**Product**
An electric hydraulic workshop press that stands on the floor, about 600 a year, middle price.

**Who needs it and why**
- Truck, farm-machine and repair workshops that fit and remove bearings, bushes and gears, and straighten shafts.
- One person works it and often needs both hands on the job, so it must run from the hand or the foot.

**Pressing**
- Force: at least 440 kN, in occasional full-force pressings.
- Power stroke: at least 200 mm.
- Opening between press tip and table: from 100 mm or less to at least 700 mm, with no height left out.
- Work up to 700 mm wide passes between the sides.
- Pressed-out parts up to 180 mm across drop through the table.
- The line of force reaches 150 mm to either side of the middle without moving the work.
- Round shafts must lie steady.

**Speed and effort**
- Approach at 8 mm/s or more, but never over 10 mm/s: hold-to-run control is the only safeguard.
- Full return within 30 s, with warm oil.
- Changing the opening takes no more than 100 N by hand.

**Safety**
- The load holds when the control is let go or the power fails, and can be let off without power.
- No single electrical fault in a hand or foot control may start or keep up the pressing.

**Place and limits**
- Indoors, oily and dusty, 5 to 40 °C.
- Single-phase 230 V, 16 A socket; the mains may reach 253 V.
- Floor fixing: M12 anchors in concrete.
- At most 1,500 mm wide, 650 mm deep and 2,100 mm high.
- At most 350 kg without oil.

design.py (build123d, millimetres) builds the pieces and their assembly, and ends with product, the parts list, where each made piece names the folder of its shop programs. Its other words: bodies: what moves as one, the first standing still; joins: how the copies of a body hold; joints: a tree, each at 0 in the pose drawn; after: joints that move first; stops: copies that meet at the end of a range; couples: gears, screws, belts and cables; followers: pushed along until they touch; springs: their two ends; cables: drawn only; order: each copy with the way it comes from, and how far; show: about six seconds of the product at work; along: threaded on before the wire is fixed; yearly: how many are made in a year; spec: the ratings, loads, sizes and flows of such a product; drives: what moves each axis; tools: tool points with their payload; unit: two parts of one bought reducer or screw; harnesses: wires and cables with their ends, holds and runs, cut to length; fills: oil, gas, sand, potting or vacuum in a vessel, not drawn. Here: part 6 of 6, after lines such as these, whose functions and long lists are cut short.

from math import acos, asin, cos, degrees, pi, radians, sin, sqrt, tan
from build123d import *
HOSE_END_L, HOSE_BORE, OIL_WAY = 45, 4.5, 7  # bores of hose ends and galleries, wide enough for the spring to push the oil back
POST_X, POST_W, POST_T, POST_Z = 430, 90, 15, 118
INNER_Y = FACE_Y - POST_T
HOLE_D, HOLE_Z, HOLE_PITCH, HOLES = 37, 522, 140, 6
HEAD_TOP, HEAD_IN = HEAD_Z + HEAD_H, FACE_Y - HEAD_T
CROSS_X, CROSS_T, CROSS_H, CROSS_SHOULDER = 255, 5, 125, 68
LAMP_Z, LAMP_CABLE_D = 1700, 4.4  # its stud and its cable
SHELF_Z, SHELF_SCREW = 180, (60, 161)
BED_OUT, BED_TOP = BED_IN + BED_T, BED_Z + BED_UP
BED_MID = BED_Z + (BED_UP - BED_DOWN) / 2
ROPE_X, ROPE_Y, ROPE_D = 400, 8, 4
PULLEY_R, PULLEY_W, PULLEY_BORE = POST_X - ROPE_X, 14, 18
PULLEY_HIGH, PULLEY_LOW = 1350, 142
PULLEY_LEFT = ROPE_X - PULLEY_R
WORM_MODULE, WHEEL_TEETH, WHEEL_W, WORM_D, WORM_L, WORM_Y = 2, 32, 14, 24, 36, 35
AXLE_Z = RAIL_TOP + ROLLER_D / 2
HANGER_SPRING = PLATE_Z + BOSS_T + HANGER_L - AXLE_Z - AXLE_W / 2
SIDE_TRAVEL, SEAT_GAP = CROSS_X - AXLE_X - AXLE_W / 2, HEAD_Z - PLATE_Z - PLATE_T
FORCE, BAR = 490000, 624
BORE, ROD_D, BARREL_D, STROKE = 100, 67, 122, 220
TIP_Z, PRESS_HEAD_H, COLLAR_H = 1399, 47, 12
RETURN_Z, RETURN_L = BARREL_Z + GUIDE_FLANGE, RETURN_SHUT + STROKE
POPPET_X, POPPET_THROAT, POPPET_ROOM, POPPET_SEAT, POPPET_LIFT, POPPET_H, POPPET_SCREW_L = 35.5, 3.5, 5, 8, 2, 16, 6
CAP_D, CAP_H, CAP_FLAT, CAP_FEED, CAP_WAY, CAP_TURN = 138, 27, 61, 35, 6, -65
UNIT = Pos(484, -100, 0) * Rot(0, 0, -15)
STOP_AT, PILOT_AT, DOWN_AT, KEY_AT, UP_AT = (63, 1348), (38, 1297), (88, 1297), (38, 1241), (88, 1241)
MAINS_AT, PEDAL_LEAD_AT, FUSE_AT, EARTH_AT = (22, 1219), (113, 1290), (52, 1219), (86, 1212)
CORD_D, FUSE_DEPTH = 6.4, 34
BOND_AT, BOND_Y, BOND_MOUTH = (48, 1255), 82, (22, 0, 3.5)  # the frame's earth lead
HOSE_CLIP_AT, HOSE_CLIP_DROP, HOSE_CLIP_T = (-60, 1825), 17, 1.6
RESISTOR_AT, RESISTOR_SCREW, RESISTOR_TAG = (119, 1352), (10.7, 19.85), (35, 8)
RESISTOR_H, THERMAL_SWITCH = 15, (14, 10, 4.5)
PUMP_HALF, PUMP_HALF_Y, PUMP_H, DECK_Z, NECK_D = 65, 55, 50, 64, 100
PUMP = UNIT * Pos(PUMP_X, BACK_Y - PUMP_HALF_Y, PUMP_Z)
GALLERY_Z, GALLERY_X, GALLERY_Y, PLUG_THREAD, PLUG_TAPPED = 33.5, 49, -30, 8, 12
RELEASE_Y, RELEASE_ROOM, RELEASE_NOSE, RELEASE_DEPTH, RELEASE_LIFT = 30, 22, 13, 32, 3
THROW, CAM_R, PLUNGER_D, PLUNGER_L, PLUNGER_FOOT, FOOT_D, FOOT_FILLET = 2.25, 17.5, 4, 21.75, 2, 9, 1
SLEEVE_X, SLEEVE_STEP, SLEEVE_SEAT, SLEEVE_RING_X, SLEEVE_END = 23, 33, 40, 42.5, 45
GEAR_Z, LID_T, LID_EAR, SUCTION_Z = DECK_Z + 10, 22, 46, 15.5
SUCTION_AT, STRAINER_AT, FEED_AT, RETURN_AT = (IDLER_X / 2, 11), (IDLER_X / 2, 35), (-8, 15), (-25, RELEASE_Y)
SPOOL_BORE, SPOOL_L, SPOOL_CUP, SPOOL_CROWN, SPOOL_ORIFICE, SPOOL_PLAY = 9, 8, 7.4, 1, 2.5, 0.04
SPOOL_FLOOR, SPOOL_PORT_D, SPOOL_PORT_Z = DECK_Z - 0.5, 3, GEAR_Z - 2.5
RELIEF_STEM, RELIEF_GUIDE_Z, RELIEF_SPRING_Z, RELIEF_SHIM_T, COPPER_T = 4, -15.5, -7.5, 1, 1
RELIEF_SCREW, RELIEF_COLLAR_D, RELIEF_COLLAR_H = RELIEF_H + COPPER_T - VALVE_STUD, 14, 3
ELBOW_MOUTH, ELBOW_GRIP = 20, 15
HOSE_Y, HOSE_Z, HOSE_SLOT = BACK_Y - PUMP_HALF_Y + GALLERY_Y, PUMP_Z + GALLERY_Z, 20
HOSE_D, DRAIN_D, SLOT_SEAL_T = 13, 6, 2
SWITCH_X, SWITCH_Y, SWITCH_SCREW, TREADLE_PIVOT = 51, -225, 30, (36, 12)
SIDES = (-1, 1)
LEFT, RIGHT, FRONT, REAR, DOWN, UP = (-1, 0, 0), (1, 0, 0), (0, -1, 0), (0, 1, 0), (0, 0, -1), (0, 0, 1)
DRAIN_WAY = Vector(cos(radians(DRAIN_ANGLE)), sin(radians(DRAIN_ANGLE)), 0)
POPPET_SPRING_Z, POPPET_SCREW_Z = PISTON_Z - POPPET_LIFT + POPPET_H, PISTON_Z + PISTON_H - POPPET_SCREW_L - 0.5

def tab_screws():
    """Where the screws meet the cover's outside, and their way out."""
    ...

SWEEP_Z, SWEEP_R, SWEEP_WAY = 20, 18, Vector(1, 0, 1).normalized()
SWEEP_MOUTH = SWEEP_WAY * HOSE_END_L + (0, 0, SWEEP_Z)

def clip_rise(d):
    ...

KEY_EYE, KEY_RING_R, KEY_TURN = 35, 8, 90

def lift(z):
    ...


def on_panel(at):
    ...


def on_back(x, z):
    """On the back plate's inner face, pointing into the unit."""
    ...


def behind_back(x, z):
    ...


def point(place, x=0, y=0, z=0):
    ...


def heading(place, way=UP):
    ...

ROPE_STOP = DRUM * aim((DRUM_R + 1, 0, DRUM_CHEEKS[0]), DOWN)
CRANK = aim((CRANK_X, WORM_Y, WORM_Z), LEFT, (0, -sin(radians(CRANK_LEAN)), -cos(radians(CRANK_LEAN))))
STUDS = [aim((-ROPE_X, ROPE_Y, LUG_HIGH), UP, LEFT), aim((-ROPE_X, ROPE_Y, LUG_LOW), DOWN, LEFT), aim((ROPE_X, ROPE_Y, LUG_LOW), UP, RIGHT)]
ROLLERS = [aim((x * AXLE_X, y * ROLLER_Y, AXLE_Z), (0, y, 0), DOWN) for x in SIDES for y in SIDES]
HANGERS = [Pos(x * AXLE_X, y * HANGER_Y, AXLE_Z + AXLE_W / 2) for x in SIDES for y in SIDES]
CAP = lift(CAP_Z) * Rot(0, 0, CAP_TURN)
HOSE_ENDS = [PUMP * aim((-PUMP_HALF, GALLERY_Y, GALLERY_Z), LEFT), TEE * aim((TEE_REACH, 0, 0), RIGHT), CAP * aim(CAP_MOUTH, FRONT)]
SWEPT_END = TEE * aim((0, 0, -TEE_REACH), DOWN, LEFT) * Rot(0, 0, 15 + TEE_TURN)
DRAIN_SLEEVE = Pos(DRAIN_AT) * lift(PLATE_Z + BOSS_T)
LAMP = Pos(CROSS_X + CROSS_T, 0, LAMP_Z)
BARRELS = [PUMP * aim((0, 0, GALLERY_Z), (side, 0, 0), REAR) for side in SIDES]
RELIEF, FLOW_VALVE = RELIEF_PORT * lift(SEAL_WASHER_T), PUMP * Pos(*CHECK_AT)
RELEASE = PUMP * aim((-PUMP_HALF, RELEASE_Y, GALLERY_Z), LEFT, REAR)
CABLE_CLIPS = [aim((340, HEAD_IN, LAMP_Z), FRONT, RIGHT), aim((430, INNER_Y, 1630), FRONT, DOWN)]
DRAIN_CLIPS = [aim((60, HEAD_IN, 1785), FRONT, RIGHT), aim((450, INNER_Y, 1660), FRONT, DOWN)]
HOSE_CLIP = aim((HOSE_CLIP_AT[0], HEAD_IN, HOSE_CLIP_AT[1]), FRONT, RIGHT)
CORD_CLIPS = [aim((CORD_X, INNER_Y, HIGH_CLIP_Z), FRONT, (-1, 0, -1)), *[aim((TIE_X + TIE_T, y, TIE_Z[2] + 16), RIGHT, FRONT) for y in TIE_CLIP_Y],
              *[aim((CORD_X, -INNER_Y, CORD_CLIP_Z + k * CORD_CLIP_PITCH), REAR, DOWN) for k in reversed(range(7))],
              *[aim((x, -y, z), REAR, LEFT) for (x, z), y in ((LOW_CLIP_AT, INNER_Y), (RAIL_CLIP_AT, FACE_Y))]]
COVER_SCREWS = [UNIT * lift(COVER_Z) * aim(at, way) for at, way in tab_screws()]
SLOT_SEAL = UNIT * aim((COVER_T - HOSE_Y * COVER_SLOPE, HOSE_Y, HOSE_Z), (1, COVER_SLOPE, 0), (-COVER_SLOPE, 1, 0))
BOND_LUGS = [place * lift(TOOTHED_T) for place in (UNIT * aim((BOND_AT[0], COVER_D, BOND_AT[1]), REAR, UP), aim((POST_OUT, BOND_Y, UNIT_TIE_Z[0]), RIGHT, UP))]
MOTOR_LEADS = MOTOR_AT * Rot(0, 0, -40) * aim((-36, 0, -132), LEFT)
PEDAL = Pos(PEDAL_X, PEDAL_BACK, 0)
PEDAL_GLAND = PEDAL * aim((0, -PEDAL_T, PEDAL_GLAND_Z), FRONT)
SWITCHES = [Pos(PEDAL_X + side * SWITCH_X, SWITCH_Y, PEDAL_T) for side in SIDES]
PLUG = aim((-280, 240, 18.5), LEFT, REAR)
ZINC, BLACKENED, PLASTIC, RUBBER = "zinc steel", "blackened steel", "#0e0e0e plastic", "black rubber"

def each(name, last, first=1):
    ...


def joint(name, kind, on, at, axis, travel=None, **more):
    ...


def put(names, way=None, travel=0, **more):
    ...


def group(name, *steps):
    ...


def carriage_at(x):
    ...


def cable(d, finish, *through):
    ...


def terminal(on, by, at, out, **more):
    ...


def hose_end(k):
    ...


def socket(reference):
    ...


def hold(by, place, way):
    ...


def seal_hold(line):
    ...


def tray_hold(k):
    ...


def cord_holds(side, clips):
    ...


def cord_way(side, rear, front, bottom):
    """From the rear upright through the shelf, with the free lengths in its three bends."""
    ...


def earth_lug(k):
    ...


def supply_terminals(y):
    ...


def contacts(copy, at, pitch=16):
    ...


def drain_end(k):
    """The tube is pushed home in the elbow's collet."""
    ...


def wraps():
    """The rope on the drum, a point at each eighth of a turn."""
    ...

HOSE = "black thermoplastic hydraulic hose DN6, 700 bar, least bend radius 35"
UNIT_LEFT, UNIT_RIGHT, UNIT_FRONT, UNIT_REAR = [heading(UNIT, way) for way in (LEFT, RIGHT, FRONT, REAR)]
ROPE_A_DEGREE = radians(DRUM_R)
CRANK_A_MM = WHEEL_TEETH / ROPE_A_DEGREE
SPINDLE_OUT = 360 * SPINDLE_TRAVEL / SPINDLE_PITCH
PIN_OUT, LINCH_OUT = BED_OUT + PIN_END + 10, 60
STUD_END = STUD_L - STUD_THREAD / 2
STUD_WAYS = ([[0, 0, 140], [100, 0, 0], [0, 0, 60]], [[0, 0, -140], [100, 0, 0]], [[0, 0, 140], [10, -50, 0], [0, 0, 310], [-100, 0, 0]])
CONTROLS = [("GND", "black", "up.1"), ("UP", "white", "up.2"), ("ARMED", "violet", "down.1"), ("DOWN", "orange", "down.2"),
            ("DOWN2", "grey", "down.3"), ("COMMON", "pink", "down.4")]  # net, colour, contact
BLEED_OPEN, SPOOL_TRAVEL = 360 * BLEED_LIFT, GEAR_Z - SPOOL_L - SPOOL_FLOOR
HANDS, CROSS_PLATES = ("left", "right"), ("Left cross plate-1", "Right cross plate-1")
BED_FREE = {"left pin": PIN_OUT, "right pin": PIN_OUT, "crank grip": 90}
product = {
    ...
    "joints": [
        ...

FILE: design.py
        joint("key", "hinge", "frame", point(on_panel(KEY_AT)), UNIT_REAR, (-KEY_TURN, 0), holds_by=["Key switch-1", "Key-1"]),
        *[joint(f"{name} pedal", "hinge", "frame", point(place, 0, *TREADLE_PIVOT), RIGHT, (0, 4), holds_by=[f"Foot switch-{k}", f"Treadle-{k}"]) for k, (name, place) in enumerate(zip(("up", "down"), SWITCHES), 1)],
    ],
    "stops": [
        {"joint": "cylinder", "at": SEAT_GAP, "between": ["Carriage plate-1", "Front head plate-1"]},
        {"joint": "ram", "at": 0, "between": ["Piston-1", "Cylinder cap-1"]},
        {"joint": "ram", "at": STROKE, "between": ["Piston-1", "Guide bush-1"]},
        {"joint": "stroke valve", "at": 0, "between": ["Stroke poppet-1", "Piston-1"]},
        {"joint": "hand release", "at": 0, "between": ["Release screw-1", "Pump block-1"]},
        {"joint": "hand release", "at": BLEED_OPEN, "between": ["Release screw-1", "Back plate-1"]},
        {"joint": "relief valve", "at": 0, "between": ["Relief poppet-1", "Relief seat-1"]},
        {"joint": "flow valve", "at": 0, "between": ["Flow spool-1", "Gear plate-1"]},
        {"joint": "flow valve", "at": SPOOL_TRAVEL, "between": ["Flow spool-1", "Check seat-1"]},
        {"joint": "spindle", "at": 0, "between": ["Spindle-1", "Rod-1"]},
        {"joint": "spindle", "at": SPINDLE_OUT, "between": ["Spindle-1", "Stop screw-1"]},
        *[{"joint": "carriage", "at": side * SIDE_TRAVEL, "between": [f"Roller axle-{k}", CROSS_PLATES[k - 1]]} for k, side in enumerate(SIDES, 1)],
    ],
    "couples": [
        {"follows": "drum", "drive": "crank", "ratio": 1 / WHEEL_TEETH, "between": ["Worm wheel-1", "Worm-1"]},
        {"follows": "bed", "drive": "drum", "ratio": ROPE_A_DEGREE, "cable": True},
        {"follows": "idler", "drive": "pump", "ratio": -1, "between": ["Idler gear-1", "Drive gear-1"]},
    ],
    "followers": [
        {"joint": "detent", "between": ["Detent ball-1", "Spindle-1"], "toward": -1},
        {"joint": "stroke valve", "between": ["Stroke poppet-1", "Guide bush-1"], "toward": -1},
        *[{"joint": f"{hand} plunger", "between": [f"Plunger-{k}", "Eccentric bearing outer-1"], "toward": -1} for k, hand in enumerate(HANDS, 1)],
    ],
    "springs": [
        *[{"copy": f"Hanger spring-{k}", "from": ["carriage", point(place)], "to": ["cylinder", point(place, z=HANGER_SPRING)]} for k, place in enumerate(HANGERS, 1)],
        {"copy": "Return spring-1", "from": ["cylinder", [0, 0, RETURN_Z]], "to": ["ram", [0, 0, RETURN_Z + RETURN_L]]},
        {"copy": "Poppet spring-1", "from": ["stroke valve", [POPPET_X, 0, POPPET_SPRING_Z]], "to": ["ram", [POPPET_X, 0, POPPET_SCREW_Z]]},
        {"copy": "Relief spring-1", "from": ["relief valve", point(RELIEF, z=RELIEF_SPRING_Z)], "to": ["frame", point(RELIEF, z=RELIEF_SCREW - RELIEF_SHIM_T)]},
        {"copy": "Flow spring-1", "from": ["frame", point(FLOW_VALVE, z=SPOOL_FLOOR)], "to": ["flow valve", point(FLOW_VALVE, z=GEAR_Z - SPOOL_CROWN)]},
        *[{"copy": f"Plunger spring-{k}", "from": [f"{hand} plunger", point(place, z=CAM_R + PLUNGER_FOOT)], "to": ["frame", point(place, z=SLEEVE_STEP)]} for k, (hand, place) in enumerate(zip(HANDS, BARRELS), 1)],
    ],
    # 624 bar on the 100 mm piston, relief at 650. At full force the pump gives 0.35 l/min (0.7 mm a second)
    # Unloaded, the flow valve holds it to 4.3 l/min (9.2 mm a second) at 7,500 rpm, and to 4.5 l/min (9.5 mm a second) at the 9,150 rpm of 253 V
    # At half stroke the return spring leaves 1 bar over weight and seal friction, which lifts the ram about 9 mm a second in oil of grade 22 at 40 C
    "drives": [
        {"joint": "ram", "by": ["Barrel-1", "Rod-1"], "rated": FORCE, "peak": 510000, "speed": 10, "brake": True},
        {"joint": "pump", "by": ["Motor-1", "Motor shaft-1"], "rated": 0.8, "peak": 2.4, "speed": 36000, "brake": False},
        {"joint": "release", "by": ["Release valve-1", "Release poppet-1"], "rated": 40, "peak": 60, "speed": 50, "brake": False},
    ],
    "tools": [{"on": "Press head-1", "at": [0, 0, TIP_Z], "payload_kg": 3}, {"on": "Bed plate-1", "at": [0, 0, BED_TOP], "payload_kg": 100}],  # on its pins; it is winched unloaded
    "fills": [{"in": "Tank-1", "of": "mineral oil", "litres": 2.3}],
    # Supplies and loads:
    #   230 V 4 A from the plug, cord 3 x 1.0 mm2, through fuse T 5 A, emergency stop and key switch to the motor relays and the power supply; earth on its own stud, and by a 4 mm2 lead to the frame
    #   24 V 1 A from the power supply to the board
    #   motor 2.9 A mean and 3.8 A rms: a watched down relay in each mains conductor and the rectifier on the board, leads 3 x 1.0 mm2; it starts and brakes through the 22 ohm resistor,
    #     whose thermal switch drops the down relays; after each stop they stay out for about a second, until the braking is over
    #   release valve 0.7 A: up relay on the board, leads 2 x 0.5 mm2
    #   down and up buttons, and both pedals by a cable 6 x 0.34 mm2: the relays' coils, for as long as they are held; each down relay has its own contact and cores; the up relay locks the down relays out
    #   pilot lamp 0.02 A and work lamp 0.13 A: 24 V from the board, 2 x 0.34 mm2 each
    "cables": [
        # Lifting rope, and the levelling rope that takes the right end up with the left
        cable(ROPE_D, ZINC, ("drum", point(ROPE_STOP, z=10), REAR), ("drum", point(ROPE_STOP, z=-3), REAR), *wraps(), ("bed", point(STUDS[0], z=STUD_END), DOWN)),
        cable(ROPE_D, ZINC, ("bed", point(STUDS[1], z=STUD_END), DOWN), ("frame", (-ROPE_X, ROPE_Y, PULLEY_LOW), DOWN), ("frame", (-PULLEY_LEFT, ROPE_Y, PULLEY_LOW - PULLEY_R), RIGHT),
              ("frame", (POST_X, ROPE_Y, PULLEY_LOW - PULLEY_R), RIGHT), ("frame", (POST_X + PULLEY_R, ROPE_Y, PULLEY_LOW), UP), ("frame", (POST_X + PULLEY_R, ROPE_Y, PULLEY_HIGH), UP),
              ("frame", (POST_X, ROPE_Y, PULLEY_HIGH + PULLEY_R), LEFT), ("frame", (ROPE_X, ROPE_Y, PULLEY_HIGH), DOWN), ("bed", point(STUDS[2], z=STUD_END), DOWN)),
    ],
    "harnesses": [
        # Oil goes from the pump to the gauge, and from there to the cylinder in a rolling loop; a drain leads back from under the piston
        {"name": "Pump hose", "after": "Unit screw-1",
         "ends": {"pump": hose_end(1), "tee": hose_end(2)},
         "runs": [["pump", 385, point(SLOT_SEAL, z=-10), [425, -30, 1505], [412, -40, 1640], "tee"]],
         "cables": [{"kind": HOSE, "d": HOSE_D, "from": "pump", "to": "tee"}]},
        {"name": "Cylinder hose", "after": "Swept hose end-1",
         "ends": {"tee": terminal("Swept hose end-1", "fitting", point(SWEPT_END, *SWEEP_MOUTH), heading(SWEPT_END, SWEEP_WAY)), "cap": hose_end(3)},
         "holds": {"clip": hold("Hose clip-1", HOSE_CLIP * Pos(0, -HOSE_CLIP_DROP, clip_rise(HOSE_D)), LEFT)},
         "runs": [["tee", 362, [190, 85, 1798], [60, 93, 1806], "clip", 490, [-170, 86, 1816], [-245, 12, 1830], [-170, -62, 1850], "cap"]],
         "cables": [{"kind": HOSE, "d": HOSE_D, "from": "tee", "to": "cap"}]},
        {"name": "Drain", "after": "Unit screw-1",
         "ends": {"elbow": drain_end(1), "tank": drain_end(2)},
         "holds": {"sleeve": hold("Drain sleeve-1", DRAIN_SLEEVE * lift(-5), UP), **{f"clip {k}": hold(f"Drain clip-{k}", place * lift(clip_rise(DRAIN_D)), RIGHT) for k, place in enumerate(DRAIN_CLIPS, 1)},
                   "seal": seal_hold(1)},
         "runs": [["elbow", 106.2 + ELBOW_GRIP, "sleeve", 345, [-100, 80, 1740], [-75, 88, 1785], "clip 1", 465, [CROSS_X, 97, 1790], [400, 94, 1760], "clip 2", 295, [445, 30, 1490],
                   "seal", 305, point(UNIT, 18, 88, 1470), point(UNIT, 12, 88, 1630), "tank"]],
         "cables": [{"kind": "black PU hose 6x4", "d": DRAIN_D, "from": "elbow", "to": "tank"}]},
        {"name": "Mains", "after": "Unit screw-1",
         "ends": {"plug": terminal("Mains plug-1", "mould", point(PLUG), RIGHT), "jacket": {"by": "strip", "at": point(on_back(*MAINS_AT), z=14), "along": UNIT_FRONT},
                  "fuse tip": terminal("Fuse holder-1", "spade 4.8", point(behind_back(*FUSE_AT), z=-FUSE_DEPTH), UNIT_FRONT),
                  "fuse side": terminal("Fuse holder-1", "spade 4.8", point(on_back(*FUSE_AT), 0, 5, 20), UP), "earth": {**earth_lug(1), "fitted_in_place": True}, "board": socket("J1")},
         "holds": {"gland": hold("Cable gland-1", behind_back(*MAINS_AT) * lift(15), UP), **cord_holds(-1, CORD_CLIPS)},
         "runs": [["jacket", 32, "gland", 135, [520, 100, 1222], *cord_way(-1, 110, 130, 150), 85, "clip 12", 920, [272, -70, 115], [275, 8, 65], [270, 140, 8], [215, 232, 6], "plug"],
                  {"via": ["jacket", 80, point(UNIT, 34, 86, 1219), "fuse tip"], "cover": "sleeve"}, ["jacket", 105, point(UNIT, 30, 104, 1210), point(UNIT, 50, 118, 1206), "earth"],
                  ["jacket", 70, point(UNIT, 22, 116, 1245), "board"], ["board", 50, "fuse side"]],
         "cables": [{"kind": "3x1.0 mains cord H05VV-F", "d": CORD_D, "from": "plug", "to": "jacket",
                     "cores": [["L", "1", "1", "brown", 4], ["N", "2", "2", "blue", 4], ["PE", "3", "3", "green-yellow"]]}],
         "wires": [["L", "jacket.1", "fuse tip.1", "1.0 mm2 brown", 4], ["L_FUSED", "fuse side.1", "board.1", "1.0 mm2 brown", 4], ["N", "jacket.2", "board.2", "1.0 mm2 blue", 4],
                   ["PE", "jacket.3", "earth.1", "1.0 mm2 green-yellow"]]},
        {"name": "Frame earth", "after": "Unit screw-1",
         "ends": {end: terminal(f"Bond screw-{k}", "ring M4", point(place, *BOND_MOUTH), UP, drawn=f"Bond lug-{k}") for k, (end, place) in enumerate(zip(("unit", "frame"), BOND_LUGS), 1)},
         "runs": [["unit", 146, [525, 58, 1318], "frame"]],
         "wires": [["PE", "unit.1", "frame.1", "4.0 mm2 green-yellow"]]},
        {"name": "Supply input", "after": "Board screw-1",
         "ends": {"supply": supply_terminals(-7.6), "earth": earth_lug(2), "board": socket("J3")},
         "runs": [{"via": ["supply", 90, "board"], "cover": "sleeve"}, ["supply", 70, point(UNIT, 100, 112, 1212), "earth"]],
         "wires": [["L_ON", "board.2", "supply.3", "0.75 mm2 brown", 0.3], ["N", "board.1", "supply.2", "0.75 mm2 blue", 0.3], ["PE", "earth.1", "supply.1", "0.75 mm2 green-yellow"]]},
        {"name": "Supply output", "after": "Board screw-1",
         "ends": {"supply": supply_terminals(11.4), "board": socket("J5")},
         "runs": [{"via": ["supply", 178, point(UNIT, 98, 112, 1244), point(UNIT, 92, 100, 1268), point(UNIT, 78, 98, 1345), "board"], "cover": "sleeve"}],
         "wires": [["+24V", "supply.2", "board.1", "AWG22 red", 1], ["GND", "supply.1", "board.3", "AWG22 black", 1]]},
        {"name": "Resistor", "after": "Board screw-1",
         "ends": {"board": socket("J10"), **{tag: terminal("Brake resistor-1", "solder", point(on_back(*RESISTOR_AT), 0, side * (RESISTOR_TAG[0] - 2), RESISTOR_TAG[1] + 1), UNIT_FRONT)
                                             for tag, side in zip(("lower", "upper"), SIDES)}},
         "runs": [{"via": via, "cover": "sleeve"} for via in (["board", 70, "lower"], ["board", 110, point(UNIT, 97, 114, 1332), point(UNIT, 112, 119, 1355), "upper"])],
         "wires": [["ARM", "board.1", "upper.1", "0.75 mm2 silicone red", 1], ["M+", "board.2", "lower.1", "0.75 mm2 silicone red", 1]]},
        {"name": "Thermal switch", "after": "Board screw-1",
         "ends": {"board": socket("J11"), "switch": terminal("Thermal switch-1", "lead", point(on_back(*RESISTOR_AT), -THERMAL_SWITCH[0] / 2, 0, RESISTOR_H + THERMAL_SWITCH[2] / 2), UNIT_LEFT)},
         "runs": [{"via": ["switch", 65, "board"], "cover": "sleeve"}],
         "wires": [["NOT_UP", "board.1", "switch.1", "AWG24 silicone white", 0.06], ["COMMON", "board.2", "switch.2", "AWG24 silicone white", 0.06]]},
        {"name": "Motor", "after": "Pump bolt-1",
         "ends": {"motor": terminal("Motor-1", "lead", point(MOTOR_LEADS), heading(MOTOR_LEADS)), "earth": earth_lug(3), "board": socket("J4")},
         "runs": [{"via": ["motor", 65, point(UNIT, 88, 126, 1254), "board"], "cover": "sleeve"}, ["motor", 72, point(UNIT, 100, 136, 1258), "earth"]],
         "wires": [["M+", "board.2", "motor.1", "1.0 mm2 red", 3.8], ["M-", "board.1", "motor.2", "1.0 mm2 black", 3.8], ["PE", "earth.1", "motor.3", "1.0 mm2 green-yellow"]]},
        {"name": "Valve", "after": "Pump bolt-1",
         "ends": {"coil": terminal("Release valve-1", "lead", point(RELEASE, -18, 0, 32), UNIT_FRONT), "board": {**socket("J8"), "fitted_in_place": True}},
         "holds": {"tray": tray_hold(1)},
         "runs": [{"via": via, "cover": "sleeve"} for via in (["coil", 45, "tray"], ["tray", 60, "board"])],
         "wires": [["+24V", "board.1", "coil.1", "0.5 mm2 red", 0.7], ["VALVE", "board.2", "coil.2", "0.5 mm2 black", 0.7]]},
        {"name": "Work lamp", "after": "Unit screw-1",
         "ends": {"lamp": terminal("Work lamp-1", "lead", point(LAMP, 6, 12, 0), REAR), "board": {**socket("J9"), "fitted_in_place": True}},
         "holds": {**{f"clip {k}": hold(f"Cable clip-{k}", place * lift(clip_rise(LAMP_CABLE_D)), RIGHT) for k, place in enumerate(CABLE_CLIPS, 1)}, "seal": seal_hold(2), "tray": tray_hold(2)},
         "runs": [["lamp", 135, [280, 70, LAMP_Z], "clip 1", 130, [405, 94, 1680], "clip 2", 290, [430, 50, 1480], [468, 6, HOSE_Z], "seal", 45, "tray", 46, "board"]],
         "cables": [{"kind": "2x0.34 cable", "d": LAMP_CABLE_D, "from": "board", "to": "lamp", "cores": [["+24V", "1", "1", "red", 0.13], ["GND", "2", "2", "black", 0.13]]}]},

        {"name": "Pedals", "after": "Unit screw-1",
         "ends": {"board": {**socket("J7"), "fitted_in_place": True}, "jacket": {"by": "strip", "at": point(PEDAL_GLAND, z=28), "along": list(FRONT)},
                  **{name: terminal(f"Foot switch-{k}", "screw", point(place, -side * 18, 48, 12), REAR, pitch=5, row=list(RIGHT)) for k, (name, side, place) in enumerate(zip(("up", "down"), SIDES, SWITCHES), 1)}},
         "holds": {"unit": hold("Cable gland-2", behind_back(*PEDAL_LEAD_AT) * lift(15), UP), "hood": hold("Pedal gland-1", PEDAL_GLAND * lift(15), UP), **cord_holds(1, CORD_CLIPS[:-1])},
         "runs": [["board", 147, point(UNIT, 92, 98, 1337), point(UNIT, 104, 112, 1302), "unit", 255, [590, 100, 1275], *cord_way(1, 115, 120, 135), 275, [335, -92, 118], [283, -85, 75], [240, -85, 42], "hood", 13, "jacket"],
                  *[{"via": ["jacket", 85, point(PEDAL, side * 9, -40, 42), point(PEDAL, side * 28, -20, 38), name], "cover": "sleeve"} for name, side in zip(("up", "down"), SIDES)]],
         "cables": [{"kind": "6x0.34 oil-resistant cable", "d": CORD_D, "from": "board", "to": "jacket", "cores": [[net, str(k), str(k), colour, 0.07] for k, (net, colour, _) in enumerate(CONTROLS, 1)]}],
         "wires": [[net, f"jacket.{k}", pin, f"0.34 mm2 {colour}", 0.07] for k, (net, colour, pin) in enumerate(CONTROLS, 1)]},
        {"name": "Stop and key", "after": "Contact block-1",
         "ends": {"board": socket("J2"), "stop": contacts("Contact block-1", STOP_AT), "key": contacts("Contact block-3", KEY_AT)},
         "holds": {"fork": {"at": point(UNIT, 14, 88, 1290), "along": list(UP)}},
         "runs": [{"via": via, "cover": "sleeve"} for via in (["board", 115, point(UNIT, 22, 106, 1275), point(UNIT, 16, 94, 1255), "fork"], ["fork", 105, point(UNIT, 24, 86, 1340), point(UNIT, 50, 86, 1348), "stop"],
                                                              ["fork", 75, point(UNIT, 22, 84, 1245), "key"])],
         "wires": [["L_FUSED", "board.1", "stop.1", "1.0 mm2 brown", 4], ["L_STOP", "stop.2", "key.1", "1.0 mm2 brown", 4], ["L_ON", "key.2", "board.2", "1.0 mm2 brown", 4]]},
        {"name": "Buttons", "after": "Contact block-1",
         "ends": {"board": socket("J6"), "down": contacts("Twin contact block-1", DOWN_AT, 9), "up": contacts("Contact block-2", UP_AT),
                  "pilot": terminal("Pilot lamp-1", "ferrule", point(on_panel(PILOT_AT), z=-42), UNIT_REAR, pitch=10, row=list(UP))},
         "holds": {"fork": {"at": point(UNIT, 74, 84, 1318), "along": list(DOWN)}},
         "runs": [{"via": via, "cover": "sleeve"} for via in (["board", 125, point(UNIT, 70, 100, 1385), point(UNIT, 86, 76, 1362), "fork"], ["fork", 35, "down"], ["fork", 88, "up"], ["fork", 55, "pilot"])],
         "wires": [*[[net, f"board.{k}", pin, f"AWG22 {colour}", 0.07] for k, (net, colour, pin) in enumerate(CONTROLS, 1)],
                   ["+24V", "board.7", "pilot.1", "AWG22 red", 0.02], ["GND", "board.8", "pilot.2", "AWG22 black", 0.02]]},
    ],
    "order": [
        # The frame is welded in a jig, lying on its back
        put("Rear head plate-1"),
        put(["Carriage rail-2", "Head bar-2"], FRONT, 50),
        put(["Left rear upright-1", "Right upright-2"], FRONT, 50),
        put("Base rail-2", REAR, 30),
        put([*CROSS_PLATES, *each("Tie", 2), *each("Tapped tie", 4), *each("Unit tie", 2), *each("Base end", 2), "Rack bar-1", "Pulley shield-1", "Winch frame-1"], FRONT, 60),
        put(each("Pulley lug", 2), DOWN, 80),
        group("front", put("Front head plate-1"), put(["Carriage rail-1", "Head bar-1"], REAR, 50), put("Gauge doubler-1", REAR, 50),
              put(["Left front upright-1", "Right upright-1"], FRONT, 50), put("Base rail-1", FRONT, 30)),
        put("@front", FRONT, 60),
        # The bed goes in tilted, and is swung level
        group("bed", put("Bed plate-2"), put([*each("Bed bar", 4, 3), *each("Bed pad", 4, 3), *each("Bed cross plate", 2)], FRONT, 40), put(each("Bed tie", 4), FRONT, 40),
              group("bed front", put("Bed plate-1"), put([*each("Bed bar", 2), *each("Bed pad", 2)], REAR, 40)), put("@bed front", FRONT, 40),
              put(each("Rope lug", 2), LEFT, 120), put("Rope lug-3", RIGHT, 120)),
        put("@bed", FRONT, 300, turn={"at": [0, 0, BED_MID], "axis": list(REAR), "angle": 60}),
        *[step for k in (1, 2) for step in (group(f"pin {k}", put(f"Bed pin-{k}"), put(f"Pin grip-{k}", FRONT, 60)), put(f"@pin {k}", FRONT, PIN_OUT))],
        put(each("Linch pin", 2), UP, LINCH_OUT),
        put(each("Guide strip", 4), UP, 200),
        *[put(each(name, last, last - 3), out, 130) for last, out in ((4, LEFT), (8, RIGHT)) for name in ("Guide washer", "Guide screw")],
        # Pulleys, winch and ropes
        *[group(f"pulley {k}", put(f"Pulley-{k}"), put(f"Pulley bush-{k}", REAR, 20)) for k in range(1, 4)],
        *[put(f"@pulley {k}", DOWN, 90) for k in (1, 2)],
        put(each("Pulley pin", 2), FRONT, 45),
        put(each("Pulley nut", 2), REAR, 20),
        put("@pulley 3", RIGHT, 100),
        put("Pulley axle-1", FRONT, 240),
        put(each("Axle clip", 4), RIGHT, 70),
        group("drum", put("Drum-1"), put("Drum bush-1", FRONT, 30), put("Drum bush-2", REAR, 30), put("Worm wheel-1", REAR, 30), put(each("Wheel screw", 3), REAR, 30), put("Drum axle-1", FRONT, 110),
              put("Rope stop-1", FRONT, 40)),
        put("@drum", RIGHT, 100),
        put("Drum bolt-1", FRONT, 25),
        put("Drum bolt-2", REAR, 25),
        group("worm", put("Worm-1"), put("Worm bearing-1", LEFT, 60), put("Worm bearing-2", RIGHT, 30)),
        put("@worm", UP, 40),
        put(each("Bearing screw", 4), REAR, 15),
        put(["Crank-1", "Crank grip-1"], LEFT, 40),
        put("Crank pin-1", heading(CRANK, REAR), 30),
        *[put(name, LEFT, 100) for name in ("Rope spring-1", "Rope washer-1")],  # the stud then goes down through them
        *[step for k, (stud, place) in enumerate(zip(("Lift stud-1", *each("Rope stud", 2)), STUDS), 1) for step in (group(f"rope end {k}", put(stud), put(f"Stud nut-{2 * k}", heading(place, DOWN), 60)),
                                                               put(f"@rope end {k}", path=[*STUD_WAYS[k - 1], [0, -300, 0]]),
                                                               put(f"Stud nut-{2 * k - 1}", heading(place, DOWN), 14.5))],
        put("Winch guard-1", RIGHT, 30),
        put(each("Guard screw", 2), RIGHT, 30),
        group("side handle", put("Side handle-1"), put("Handle eye-1", FRONT, 15), put("Handle eye-2", REAR, 15)),
        put("@side handle", LEFT, 60),
        put(each("Eye screw", 2), REAR, 12),
        put(each("Eye screw", 4, 3), FRONT, 12),
        # Feet, shelf and pedals
        *[step for k, out, inward in ((1, LEFT, RIGHT), (2, RIGHT, LEFT)) for step in (
            group(f"foot {k}", put(f"Outer foot plate-{k}"), put([*each("Foot pad", 2 * k, 2 * k - 1), *each("Foot seat", 2 * k, 2 * k - 1)], inward, 20), put(f"Inner foot plate-{k}", inward, 20)),
            put(f"@foot {k}", DOWN, 60), put(each("Foot bolt", 2 * k, 2 * k - 1), out, 30), put(each("Foot nut", 2 * k, 2 * k - 1), inward, 20))],
        *[put(f"Cord clip-{k}", heading(place), 15) for k, place in enumerate(CORD_CLIPS, 1) if place.position.Z < SHELF_Z],
        put("Shelf-1", path=[[0, -15, 30], [1000, 0, 0]], turn={"at": [0, INNER_Y - 1, SHELF_Z], "axis": list(LEFT), "angle": 50}),
        put(each("Shelf screw", 2), LEFT, 15),
        put([*each("Shelf screw", 4, 3), *each("Transit bolt", 2)], RIGHT, 15),
        put("Shelf grommet-1", UP, 15),
        *[put(f"Cord clip-{k}", heading(place), 15) for k, place in enumerate(CORD_CLIPS, 1) if place.position.Z > SHELF_Z],
        put("Tray-1", UP, 70),
        group("pedals", put("Pedal strap-1"), put("Pedal post-1", UP, 20), put("Pedal hood-1", FRONT, 20), put(each("Hood screw", 4), FRONT, 12), put(each("Hood nut", 4), REAR, 10),
              put("Pedal gland-1", FRONT, 20), put("Pedal gland nut-1", REAR, 12),
              *[put([f"Foot switch-{k}", f"Treadle-{k}"], FRONT, 120) for k in (1, 2)], put(each("Switch screw", 4), DOWN, 12)),
        put("@pedals", LEFT, 30),
        put(each("Post screw", 2), LEFT, 20),
        put(each("Post nut", 2), RIGHT, 15),
        # Cylinder and carriage; a jig squeezes the return spring by 140 until the gland's thread catches
        group("piston", put("Piston-1"), *[put(name, UP, 55) for name in ("Stroke poppet-1", "Poppet spring-1", "Poppet screw-1")],
              put("Piston seal-1", UP, 25), *[put(name, in_place="wound") for name in ("Backup ring-2", "Backup ring-1", "Wear strip-1")]),
        group("ram", put("Rod-1"), put("@piston", UP, 50), put("Piston screw-1", LEFT, 25)),
        group("guide", put("Guide bush-1"), put(["Guide O-ring-1", "Rod O-ring-1"], DOWN, 15)),
        group("carriage plate", put("Carriage plate-1"), put("Carriage handle-1", DOWN, 20), put("Pointer bracket-1", FRONT, 20), put("Pointer-1", FRONT, 10), put("Drain sleeve-1", UP, 15)),
        group("gland", put("Gland nut-1"), put("Wiper-1", DOWN, 15)),
        group("cylinder", put("Barrel-1"), put("Cap O-ring-1", UP, 20), put("Cap backup ring-1", in_place="wound"), put("Cylinder cap-1", UP, 70),
              put("@carriage plate", DOWN, 200), put("Barrel screw-1", LEFT, 40), put("@ram", DOWN, 370),
              put("Return spring-1", DOWN, 350), put("@guide", DOWN, 110), put("@gland", DOWN, 70), put("Drain elbow-1", DRAIN_WAY, 12)),
        *[group(f"roller {k}", put(f"Roller-{k}"), put(f"Roller bush-{k}", heading(place), 20)) for k, place in enumerate(ROLLERS, 1)],
        *[step for k in (1, 2) for step in (
            group(f"axle {k}", put(f"Roller axle-{k}"), put(f"@roller {2 * k - 1}", FRONT, 25), put(f"@roller {2 * k}", REAR, 25), put(each("Roller clip", 2 * k, 2 * k - 1), UP, 25)),
            put(f"@axle {k}", path=[[0, -26, 0], [0, 0, 240]], turn={"at": [0, HEAD_IN - 1, AXLE_Z + 13], "axis": list(LEFT), "angle": 50}))],  # tilted between the head bars
        put("@cylinder", path=[[0, 0, -250], [0, -300, 0]]),
        put(each("Hanger spring", 4), UP, 220),
        put(each("Hanger screw", 4), UP, 260),
        put("Hose end-3", heading(HOSE_ENDS[2]), 20),
        put("Spindle-1", DOWN, 130),
        put("Stop screw-1", REAR, 20),
        put("Press head-1", DOWN, 35),
        put(["Detent-1", "Detent ball-1"], REAR, 25),
        # Panels, scale, gauge and lamp
        put("Front panel-1", path=[[0, -2, 0], [0, 0, 300]]),
        put("Rear panel-1", REAR, 20),
        put([*each("Panel screw", 4), "Blanking plug-1"], FRONT, 15),
        put([*each("Panel screw", 8, 5), "Blanking plug-2"], REAR, 15),
        group("scale", put("Scale-1"), put([*each("Scale post", 2)], REAR, 15), put("Clamp nut-1", REAR, 15)),
        put("@scale", path=[[0, 0, 60], [0, -60, 0]]),
        put(each("Scale screw", 2), path=[[0, 45, 0], [0, 0, 250]]),
        put("Lock knob-1", FRONT, 25),
        put(["Gauge case-1", "Gauge ring-1", "Gauge window-1", "Gauge needle-1"], FRONT, 70),
        put("Gauge clamp-1", REAR, 55),
        put(each("Gauge screw", 2), REAR, 15),
        group("tee", put("Gauge tee-1"), put("Gauge seal-1", FRONT, 20)),
        put("@tee", REAR, 20),
        put("Hose end-2", heading(HOSE_ENDS[1]), 20),
        put("Swept hose end-1", REAR, 20),
        put(["Work lamp-1", "Lamp lens-1"], path=[[25, 0, 0], [0, 0, -120], [0, -300, 0]]),
        put("Lamp nut-1", LEFT, 15),
        put([*each("Cable clip", 2), *each("Drain clip", 2), "Hose clip-1"], FRONT, 15),
        put("Clip screw-1", FRONT, 20),
        # The pump and the power unit are built and tested aside
        group("pump shaft", put("Pump shaft-1"), put(["Eccentric bearing inner-1", "Eccentric bearing outer-1"], UP, 60), put("Shim-1", DOWN, 30), put("Shim-2", UP, 50),
              put(["Shaft bearing inner-1", "Shaft bearing outer-1"], DOWN, 30), put(["Shaft bearing inner-2", "Shaft bearing outer-2"], UP, 50)),
        group("pump", put("Pump block-1"), put(each("Gallery plug", 2), UNIT_FRONT, 15), put(each("Gallery plug", 4, 3), UNIT_RIGHT, 15),
              put("@pump shaft", UP, 70), put("Shaft seal-1", DOWN, 20), put("Flinger-1", DOWN, 20),
              *[group(f"sleeve-{k}", put(f"Plunger sleeve-{k}"), put(f"Valve O-ring-{k}", heading(place), 15)) for k, place in enumerate(BARRELS, 1)],
              *[put(f"{name}-{k}", heading(place), 55) for k, place in enumerate(BARRELS, 1) for name in ("Plunger", "Plunger spring", "@sleeve", "Outlet ball", "Outlet spring", "Bonded seal", "Outlet plug")],
              group("release", put(["Release valve-1", "Release poppet-1"]), put(["Bonded seal-3", "Valve O-ring-3"], UNIT_RIGHT, 40)), put("@release", UNIT_LEFT, 40), put("Hose end-1", UNIT_LEFT, 20),
              group("relief", put("Relief body-1"), put(["Relief seat-1", "Bonded seal-4", "Valve O-ring-4"], UNIT_FRONT, 40),
                    *[put(name, UNIT_REAR, 60) for name in ("Relief poppet-1", "Relief spring-1", "Relief shim-1", "Valve seal-2", "Relief screw-1", "Relief cap-1")]),
              put("@relief", UNIT_REAR, 40), put("Drain valve-1", UNIT_REAR, 15),
              group("hand release", put("Release screw-1"), put("Screw O-ring-1", UNIT_FRONT, 30)), put("@hand release", UNIT_REAR, 35),
              *[put(names, UP, 60) for names in ("Check spring-1", "Valve ball-1", "Check seat-1", "Bearing plate-1", "Flow spring-1", "Flow spool-1", ["Idler pin-1", *each("Pump dowel", 2)])],
              put("Gear key-1", path=[heading(UNIT, (4, 0, 0)), [0, 0, 60]]),
              group("lid", put("Pump lid-1"), put("Gallery plug-5", UNIT_REAR, 15), put("Strainer-1", DOWN, 15)),
              *[put(names, UP, 60) for names in ("Gear plate-1", "Drive gear-1", "Idler gear-1", "@lid", each("Lid screw", 4),
                                                 "Valve seal-1", "Bypass body-1", "Valve ball-2", "Bypass spring-1", "Setting screw-1", "Setting nut-1")],
              group("drip tray", put("Drip tray-1"), put("Drip wall-1", UNIT_FRONT, 10), put(each("Tray grommet", 2), UP, 10)), put("@drip tray", DOWN, 20), put("Coupling-1", DOWN, 20),
              put(["Motor-1", "Motor shaft-1"], DOWN, 20), put(each("Motor screw", 4), DOWN, 20), put("Tank O-ring-1", UP, 90),
              group("tank", put("Tank-1"), put("Tank boss-1", UP, 20), put("Drain elbow-2", UP, 20), put("Tank clamp-1", DOWN, 20)), put("@tank", UP, 90)),
        group("back plate", put("Back plate-1"), put([*each("Clinch nut", 3), "Bond nut-1"], UNIT_FRONT, 10), *[put(f"Cover nut-{k}", heading(place, DOWN), 10) for k, place in enumerate(COVER_SCREWS[:2], 1)],
              put([*each("Standoff", 4), "Earth stud-1"], UNIT_REAR, 40),
              *[put(name, UNIT_FRONT, 20) for name in ("Toothed washer-1", "Earth nut-1", "Drip gasket-1")]),
        group("cover bracket", put("Cover bracket-1"), put(each("Cover nut", 4, 3), heading(COVER_SCREWS[2], DOWN), 5), put(each("Cover nut", 6, 5), UNIT_FRONT, 10)),
        group("power unit", put("@back plate"), put([*each("Cable gland", 2), "Fuse holder-1"], UNIT_REAR, 40), put([*each("Gland lock nut", 2), "Fuse nut-1"], UNIT_FRONT, 40),
              *[put(name, UNIT_FRONT, 20) for name in (*each("Earth lug", 3), "Toothed washer-2", "Earth nut-2")],
              put(["Power supply-1", "Brake resistor-1", "Thermal switch-1", "Control board-1"], UNIT_FRONT, 40), put(each("Resistor screw", 2), UNIT_FRONT, 20),
              put(each("Supply screw", 2), UNIT_REAR, 10), put(each("Board screw", 4), UNIT_FRONT, 10), put("@pump", UNIT_FRONT, 50), put(each("Pump bolt", 4), UNIT_REAR, 20),
              put("Release knob-1", UNIT_REAR, 20), put("Knob pin-1", UP, 25), put("@cover bracket", UP, 30), put(each("Cover screw", 6, 5), UNIT_REAR, 12)),
        put("Unit bracket-1", RIGHT, 20),
        put("Window edging-1", in_place="wound"),
        put(each("Bracket bolt", 4), RIGHT, 15),
        put("@power unit", UNIT_RIGHT, 60),
        put("Mains plug-1", UP, 30),
        put(each("Unit screw", 3), UNIT_REAR, 15),
        *[put(name, heading(place), 15) for k, place in enumerate(BOND_LUGS, 1) for name in (f"Toothed washer-{k + 2}", f"Bond lug-{k}", f"Bond screw-{k}")],
        group("cover", put("Unit cover-1"), put("Slot seal-1", UNIT_RIGHT, 10), put("Stop label-1", UNIT_FRONT, 10),
              *[put(names, UNIT_FRONT, 50) for names in (["Stop bezel-1", "Stop button-1"], ["Button bezel-1", "Down button-1"], ["Button bezel-2", "Up button-1"], ["Key switch-1", "Key-1"], "Pilot lamp-1")],
              put("Pilot nut-1", UNIT_REAR, 50), put([*each("Contact block", 3), "Twin contact block-1"], UNIT_REAR, 30)),
        put("@cover", UNIT_FRONT, 160),
        put(each("Cover screw", 2), tab_screws()[0][1], 12),
        put(each("Cover screw", 4, 3), tab_screws()[2][1], 12),
        put("Breather-1", UP, 25),
        put("Spare key-1", UNIT_FRONT, 40),
        put("Key ring-1", in_place="opened"),
        put("Head top-1", UP, 220),
        put(each("Panel screw", 12, 9), UP, 15),
        *[step for k in (1, 2) for step in (
            group(f"block {k}", put(f"Block base-{k}"), put(f"Block web-{k}", UP, 20), put(f"Block cap-{2 * k - 1}", FRONT, 35), put(f"Block cap-{2 * k}", REAR, 35), put(each("Peg screw", 2 * k, 2 * k - 1), RIGHT, 40)),
            put(f"@block {k}", path=[[0, 0, 20], [0, -300, 0]]))],
        group("saddle", put("Block base-3"), put(each("Saddle web", 2), UP, 20), put("Block cap-5", FRONT, 35), put("Block cap-6", REAR, 35), put(each("Peg screw", 6, 5), RIGHT, 40)),
        put("@saddle", path=[[0, 0, 20], [0, -300, 0]]),
    ],
    "show": [
        {"light": True, "move": {"lock": 180, "left linch pin": LINCH_OUT, "right linch pin": LINCH_OUT}, "seconds": 0.3},
        {"move": {**carriage_at(-120), **BED_FREE}, "seconds": 0.9},
        {"move": {"crank": -HOLE_PITCH * CRANK_A_MM, **carriage_at(0), **{f"pulley {k}": -degrees(HOLE_PITCH / PULLEY_R) for k in range(1, 4)}}, "seconds": 1.5},
        {"move": {"left pin": 0, "right pin": 0, "lock": 0, "left block": -60, "right block": 68, "spindle": 3600}, "seconds": 0.9},
        {"move": {"left linch pin": 0, "right linch pin": 0}, "seconds": 0.2},
        {"move": {"down pedal": 4}, "seconds": 0.2},
        {"move": {"ram": 200, "pump": 1800}, "seconds": 1.6, "steady": True},
        {"move": {"ram": STROKE, "pump": 2880, "cylinder": SEAT_GAP, "needle": 225}, "seconds": 0.8, "steady": True},
        {"move": {"down pedal": 0, "up pedal": 4, "release": RELEASE_LIFT, "cylinder": 0, "needle": 0}, "seconds": 0.3},
        {"move": {"ram": 0}, "seconds": 1.2},
    ],
    "spec": {
        "size": [1240, 535, 1900],
        "grams": 304000,
        "volts": 230,
        "watts": 500,
        "work": [{"drive": "ram", "by": "fluid", "out": "ram", "travel": STROKE, "newtons": FORCE, "rated": FORCE},
                 {"drive": "crank", "by": "hand", "out": "bed", "travel": (HOLES - 1) * HOLE_PITCH, "newtons": 800}],
        "loads": [{"in": "Barrel-1", "bar": BAR}, {"joint": "crank", "newtons": 40}, {"on": "Press head-1", "newtons": FORCE, "way": list(UP), "at": [0, 0, TIP_Z]},
                  *[{"on": f"Block web-{k}", "newtons": FORCE / 2, "way": list(DOWN)} for k in (1, 2)]],
        "flows": [{"of": "mineral oil", "bar": BAR, "in": point(HOSE_ENDS[0], z=HOSE_END_L - 2), "out": point(PUMP, *RETURN_AT, DECK_Z - 2), "open": {"release": RELEASE_LIFT}, "shut": {"release": 0}},
                  {"of": "mineral oil", "bar": BAR, "in": point(HOSE_ENDS[0], z=HOSE_END_L - 2), "out": point(PUMP, *RETURN_AT, DECK_Z - 2), "open": {"hand release": BLEED_OPEN}, "shut": {"hand release": 0}},
                  {"of": "mineral oil", "bar": BAR, "in": point(BARRELS[1], z=GALLERY_X + 4), "out": point(HOSE_ENDS[0], z=HOSE_END_L - 2)},
                  {"of": "mineral oil", "bar": BAR, "in": point(HOSE_ENDS[2], z=HOSE_END_L - 2), "out": point(CAP, 0, -CAP_FEED, 1), "bore": HOSE_BORE - 0.5}],
        "mates": [["Pump block-1", "G1/4 port", point(HOSE_ENDS[0]), UNIT_LEFT], ["Cylinder cap-1", "G1/4 port", point(HOSE_ENDS[2]), heading(HOSE_ENDS[2])],
                  ["Unit cover-1", "22 hole", point(on_panel(DOWN_AT)), UNIT_FRONT]],
    },
}
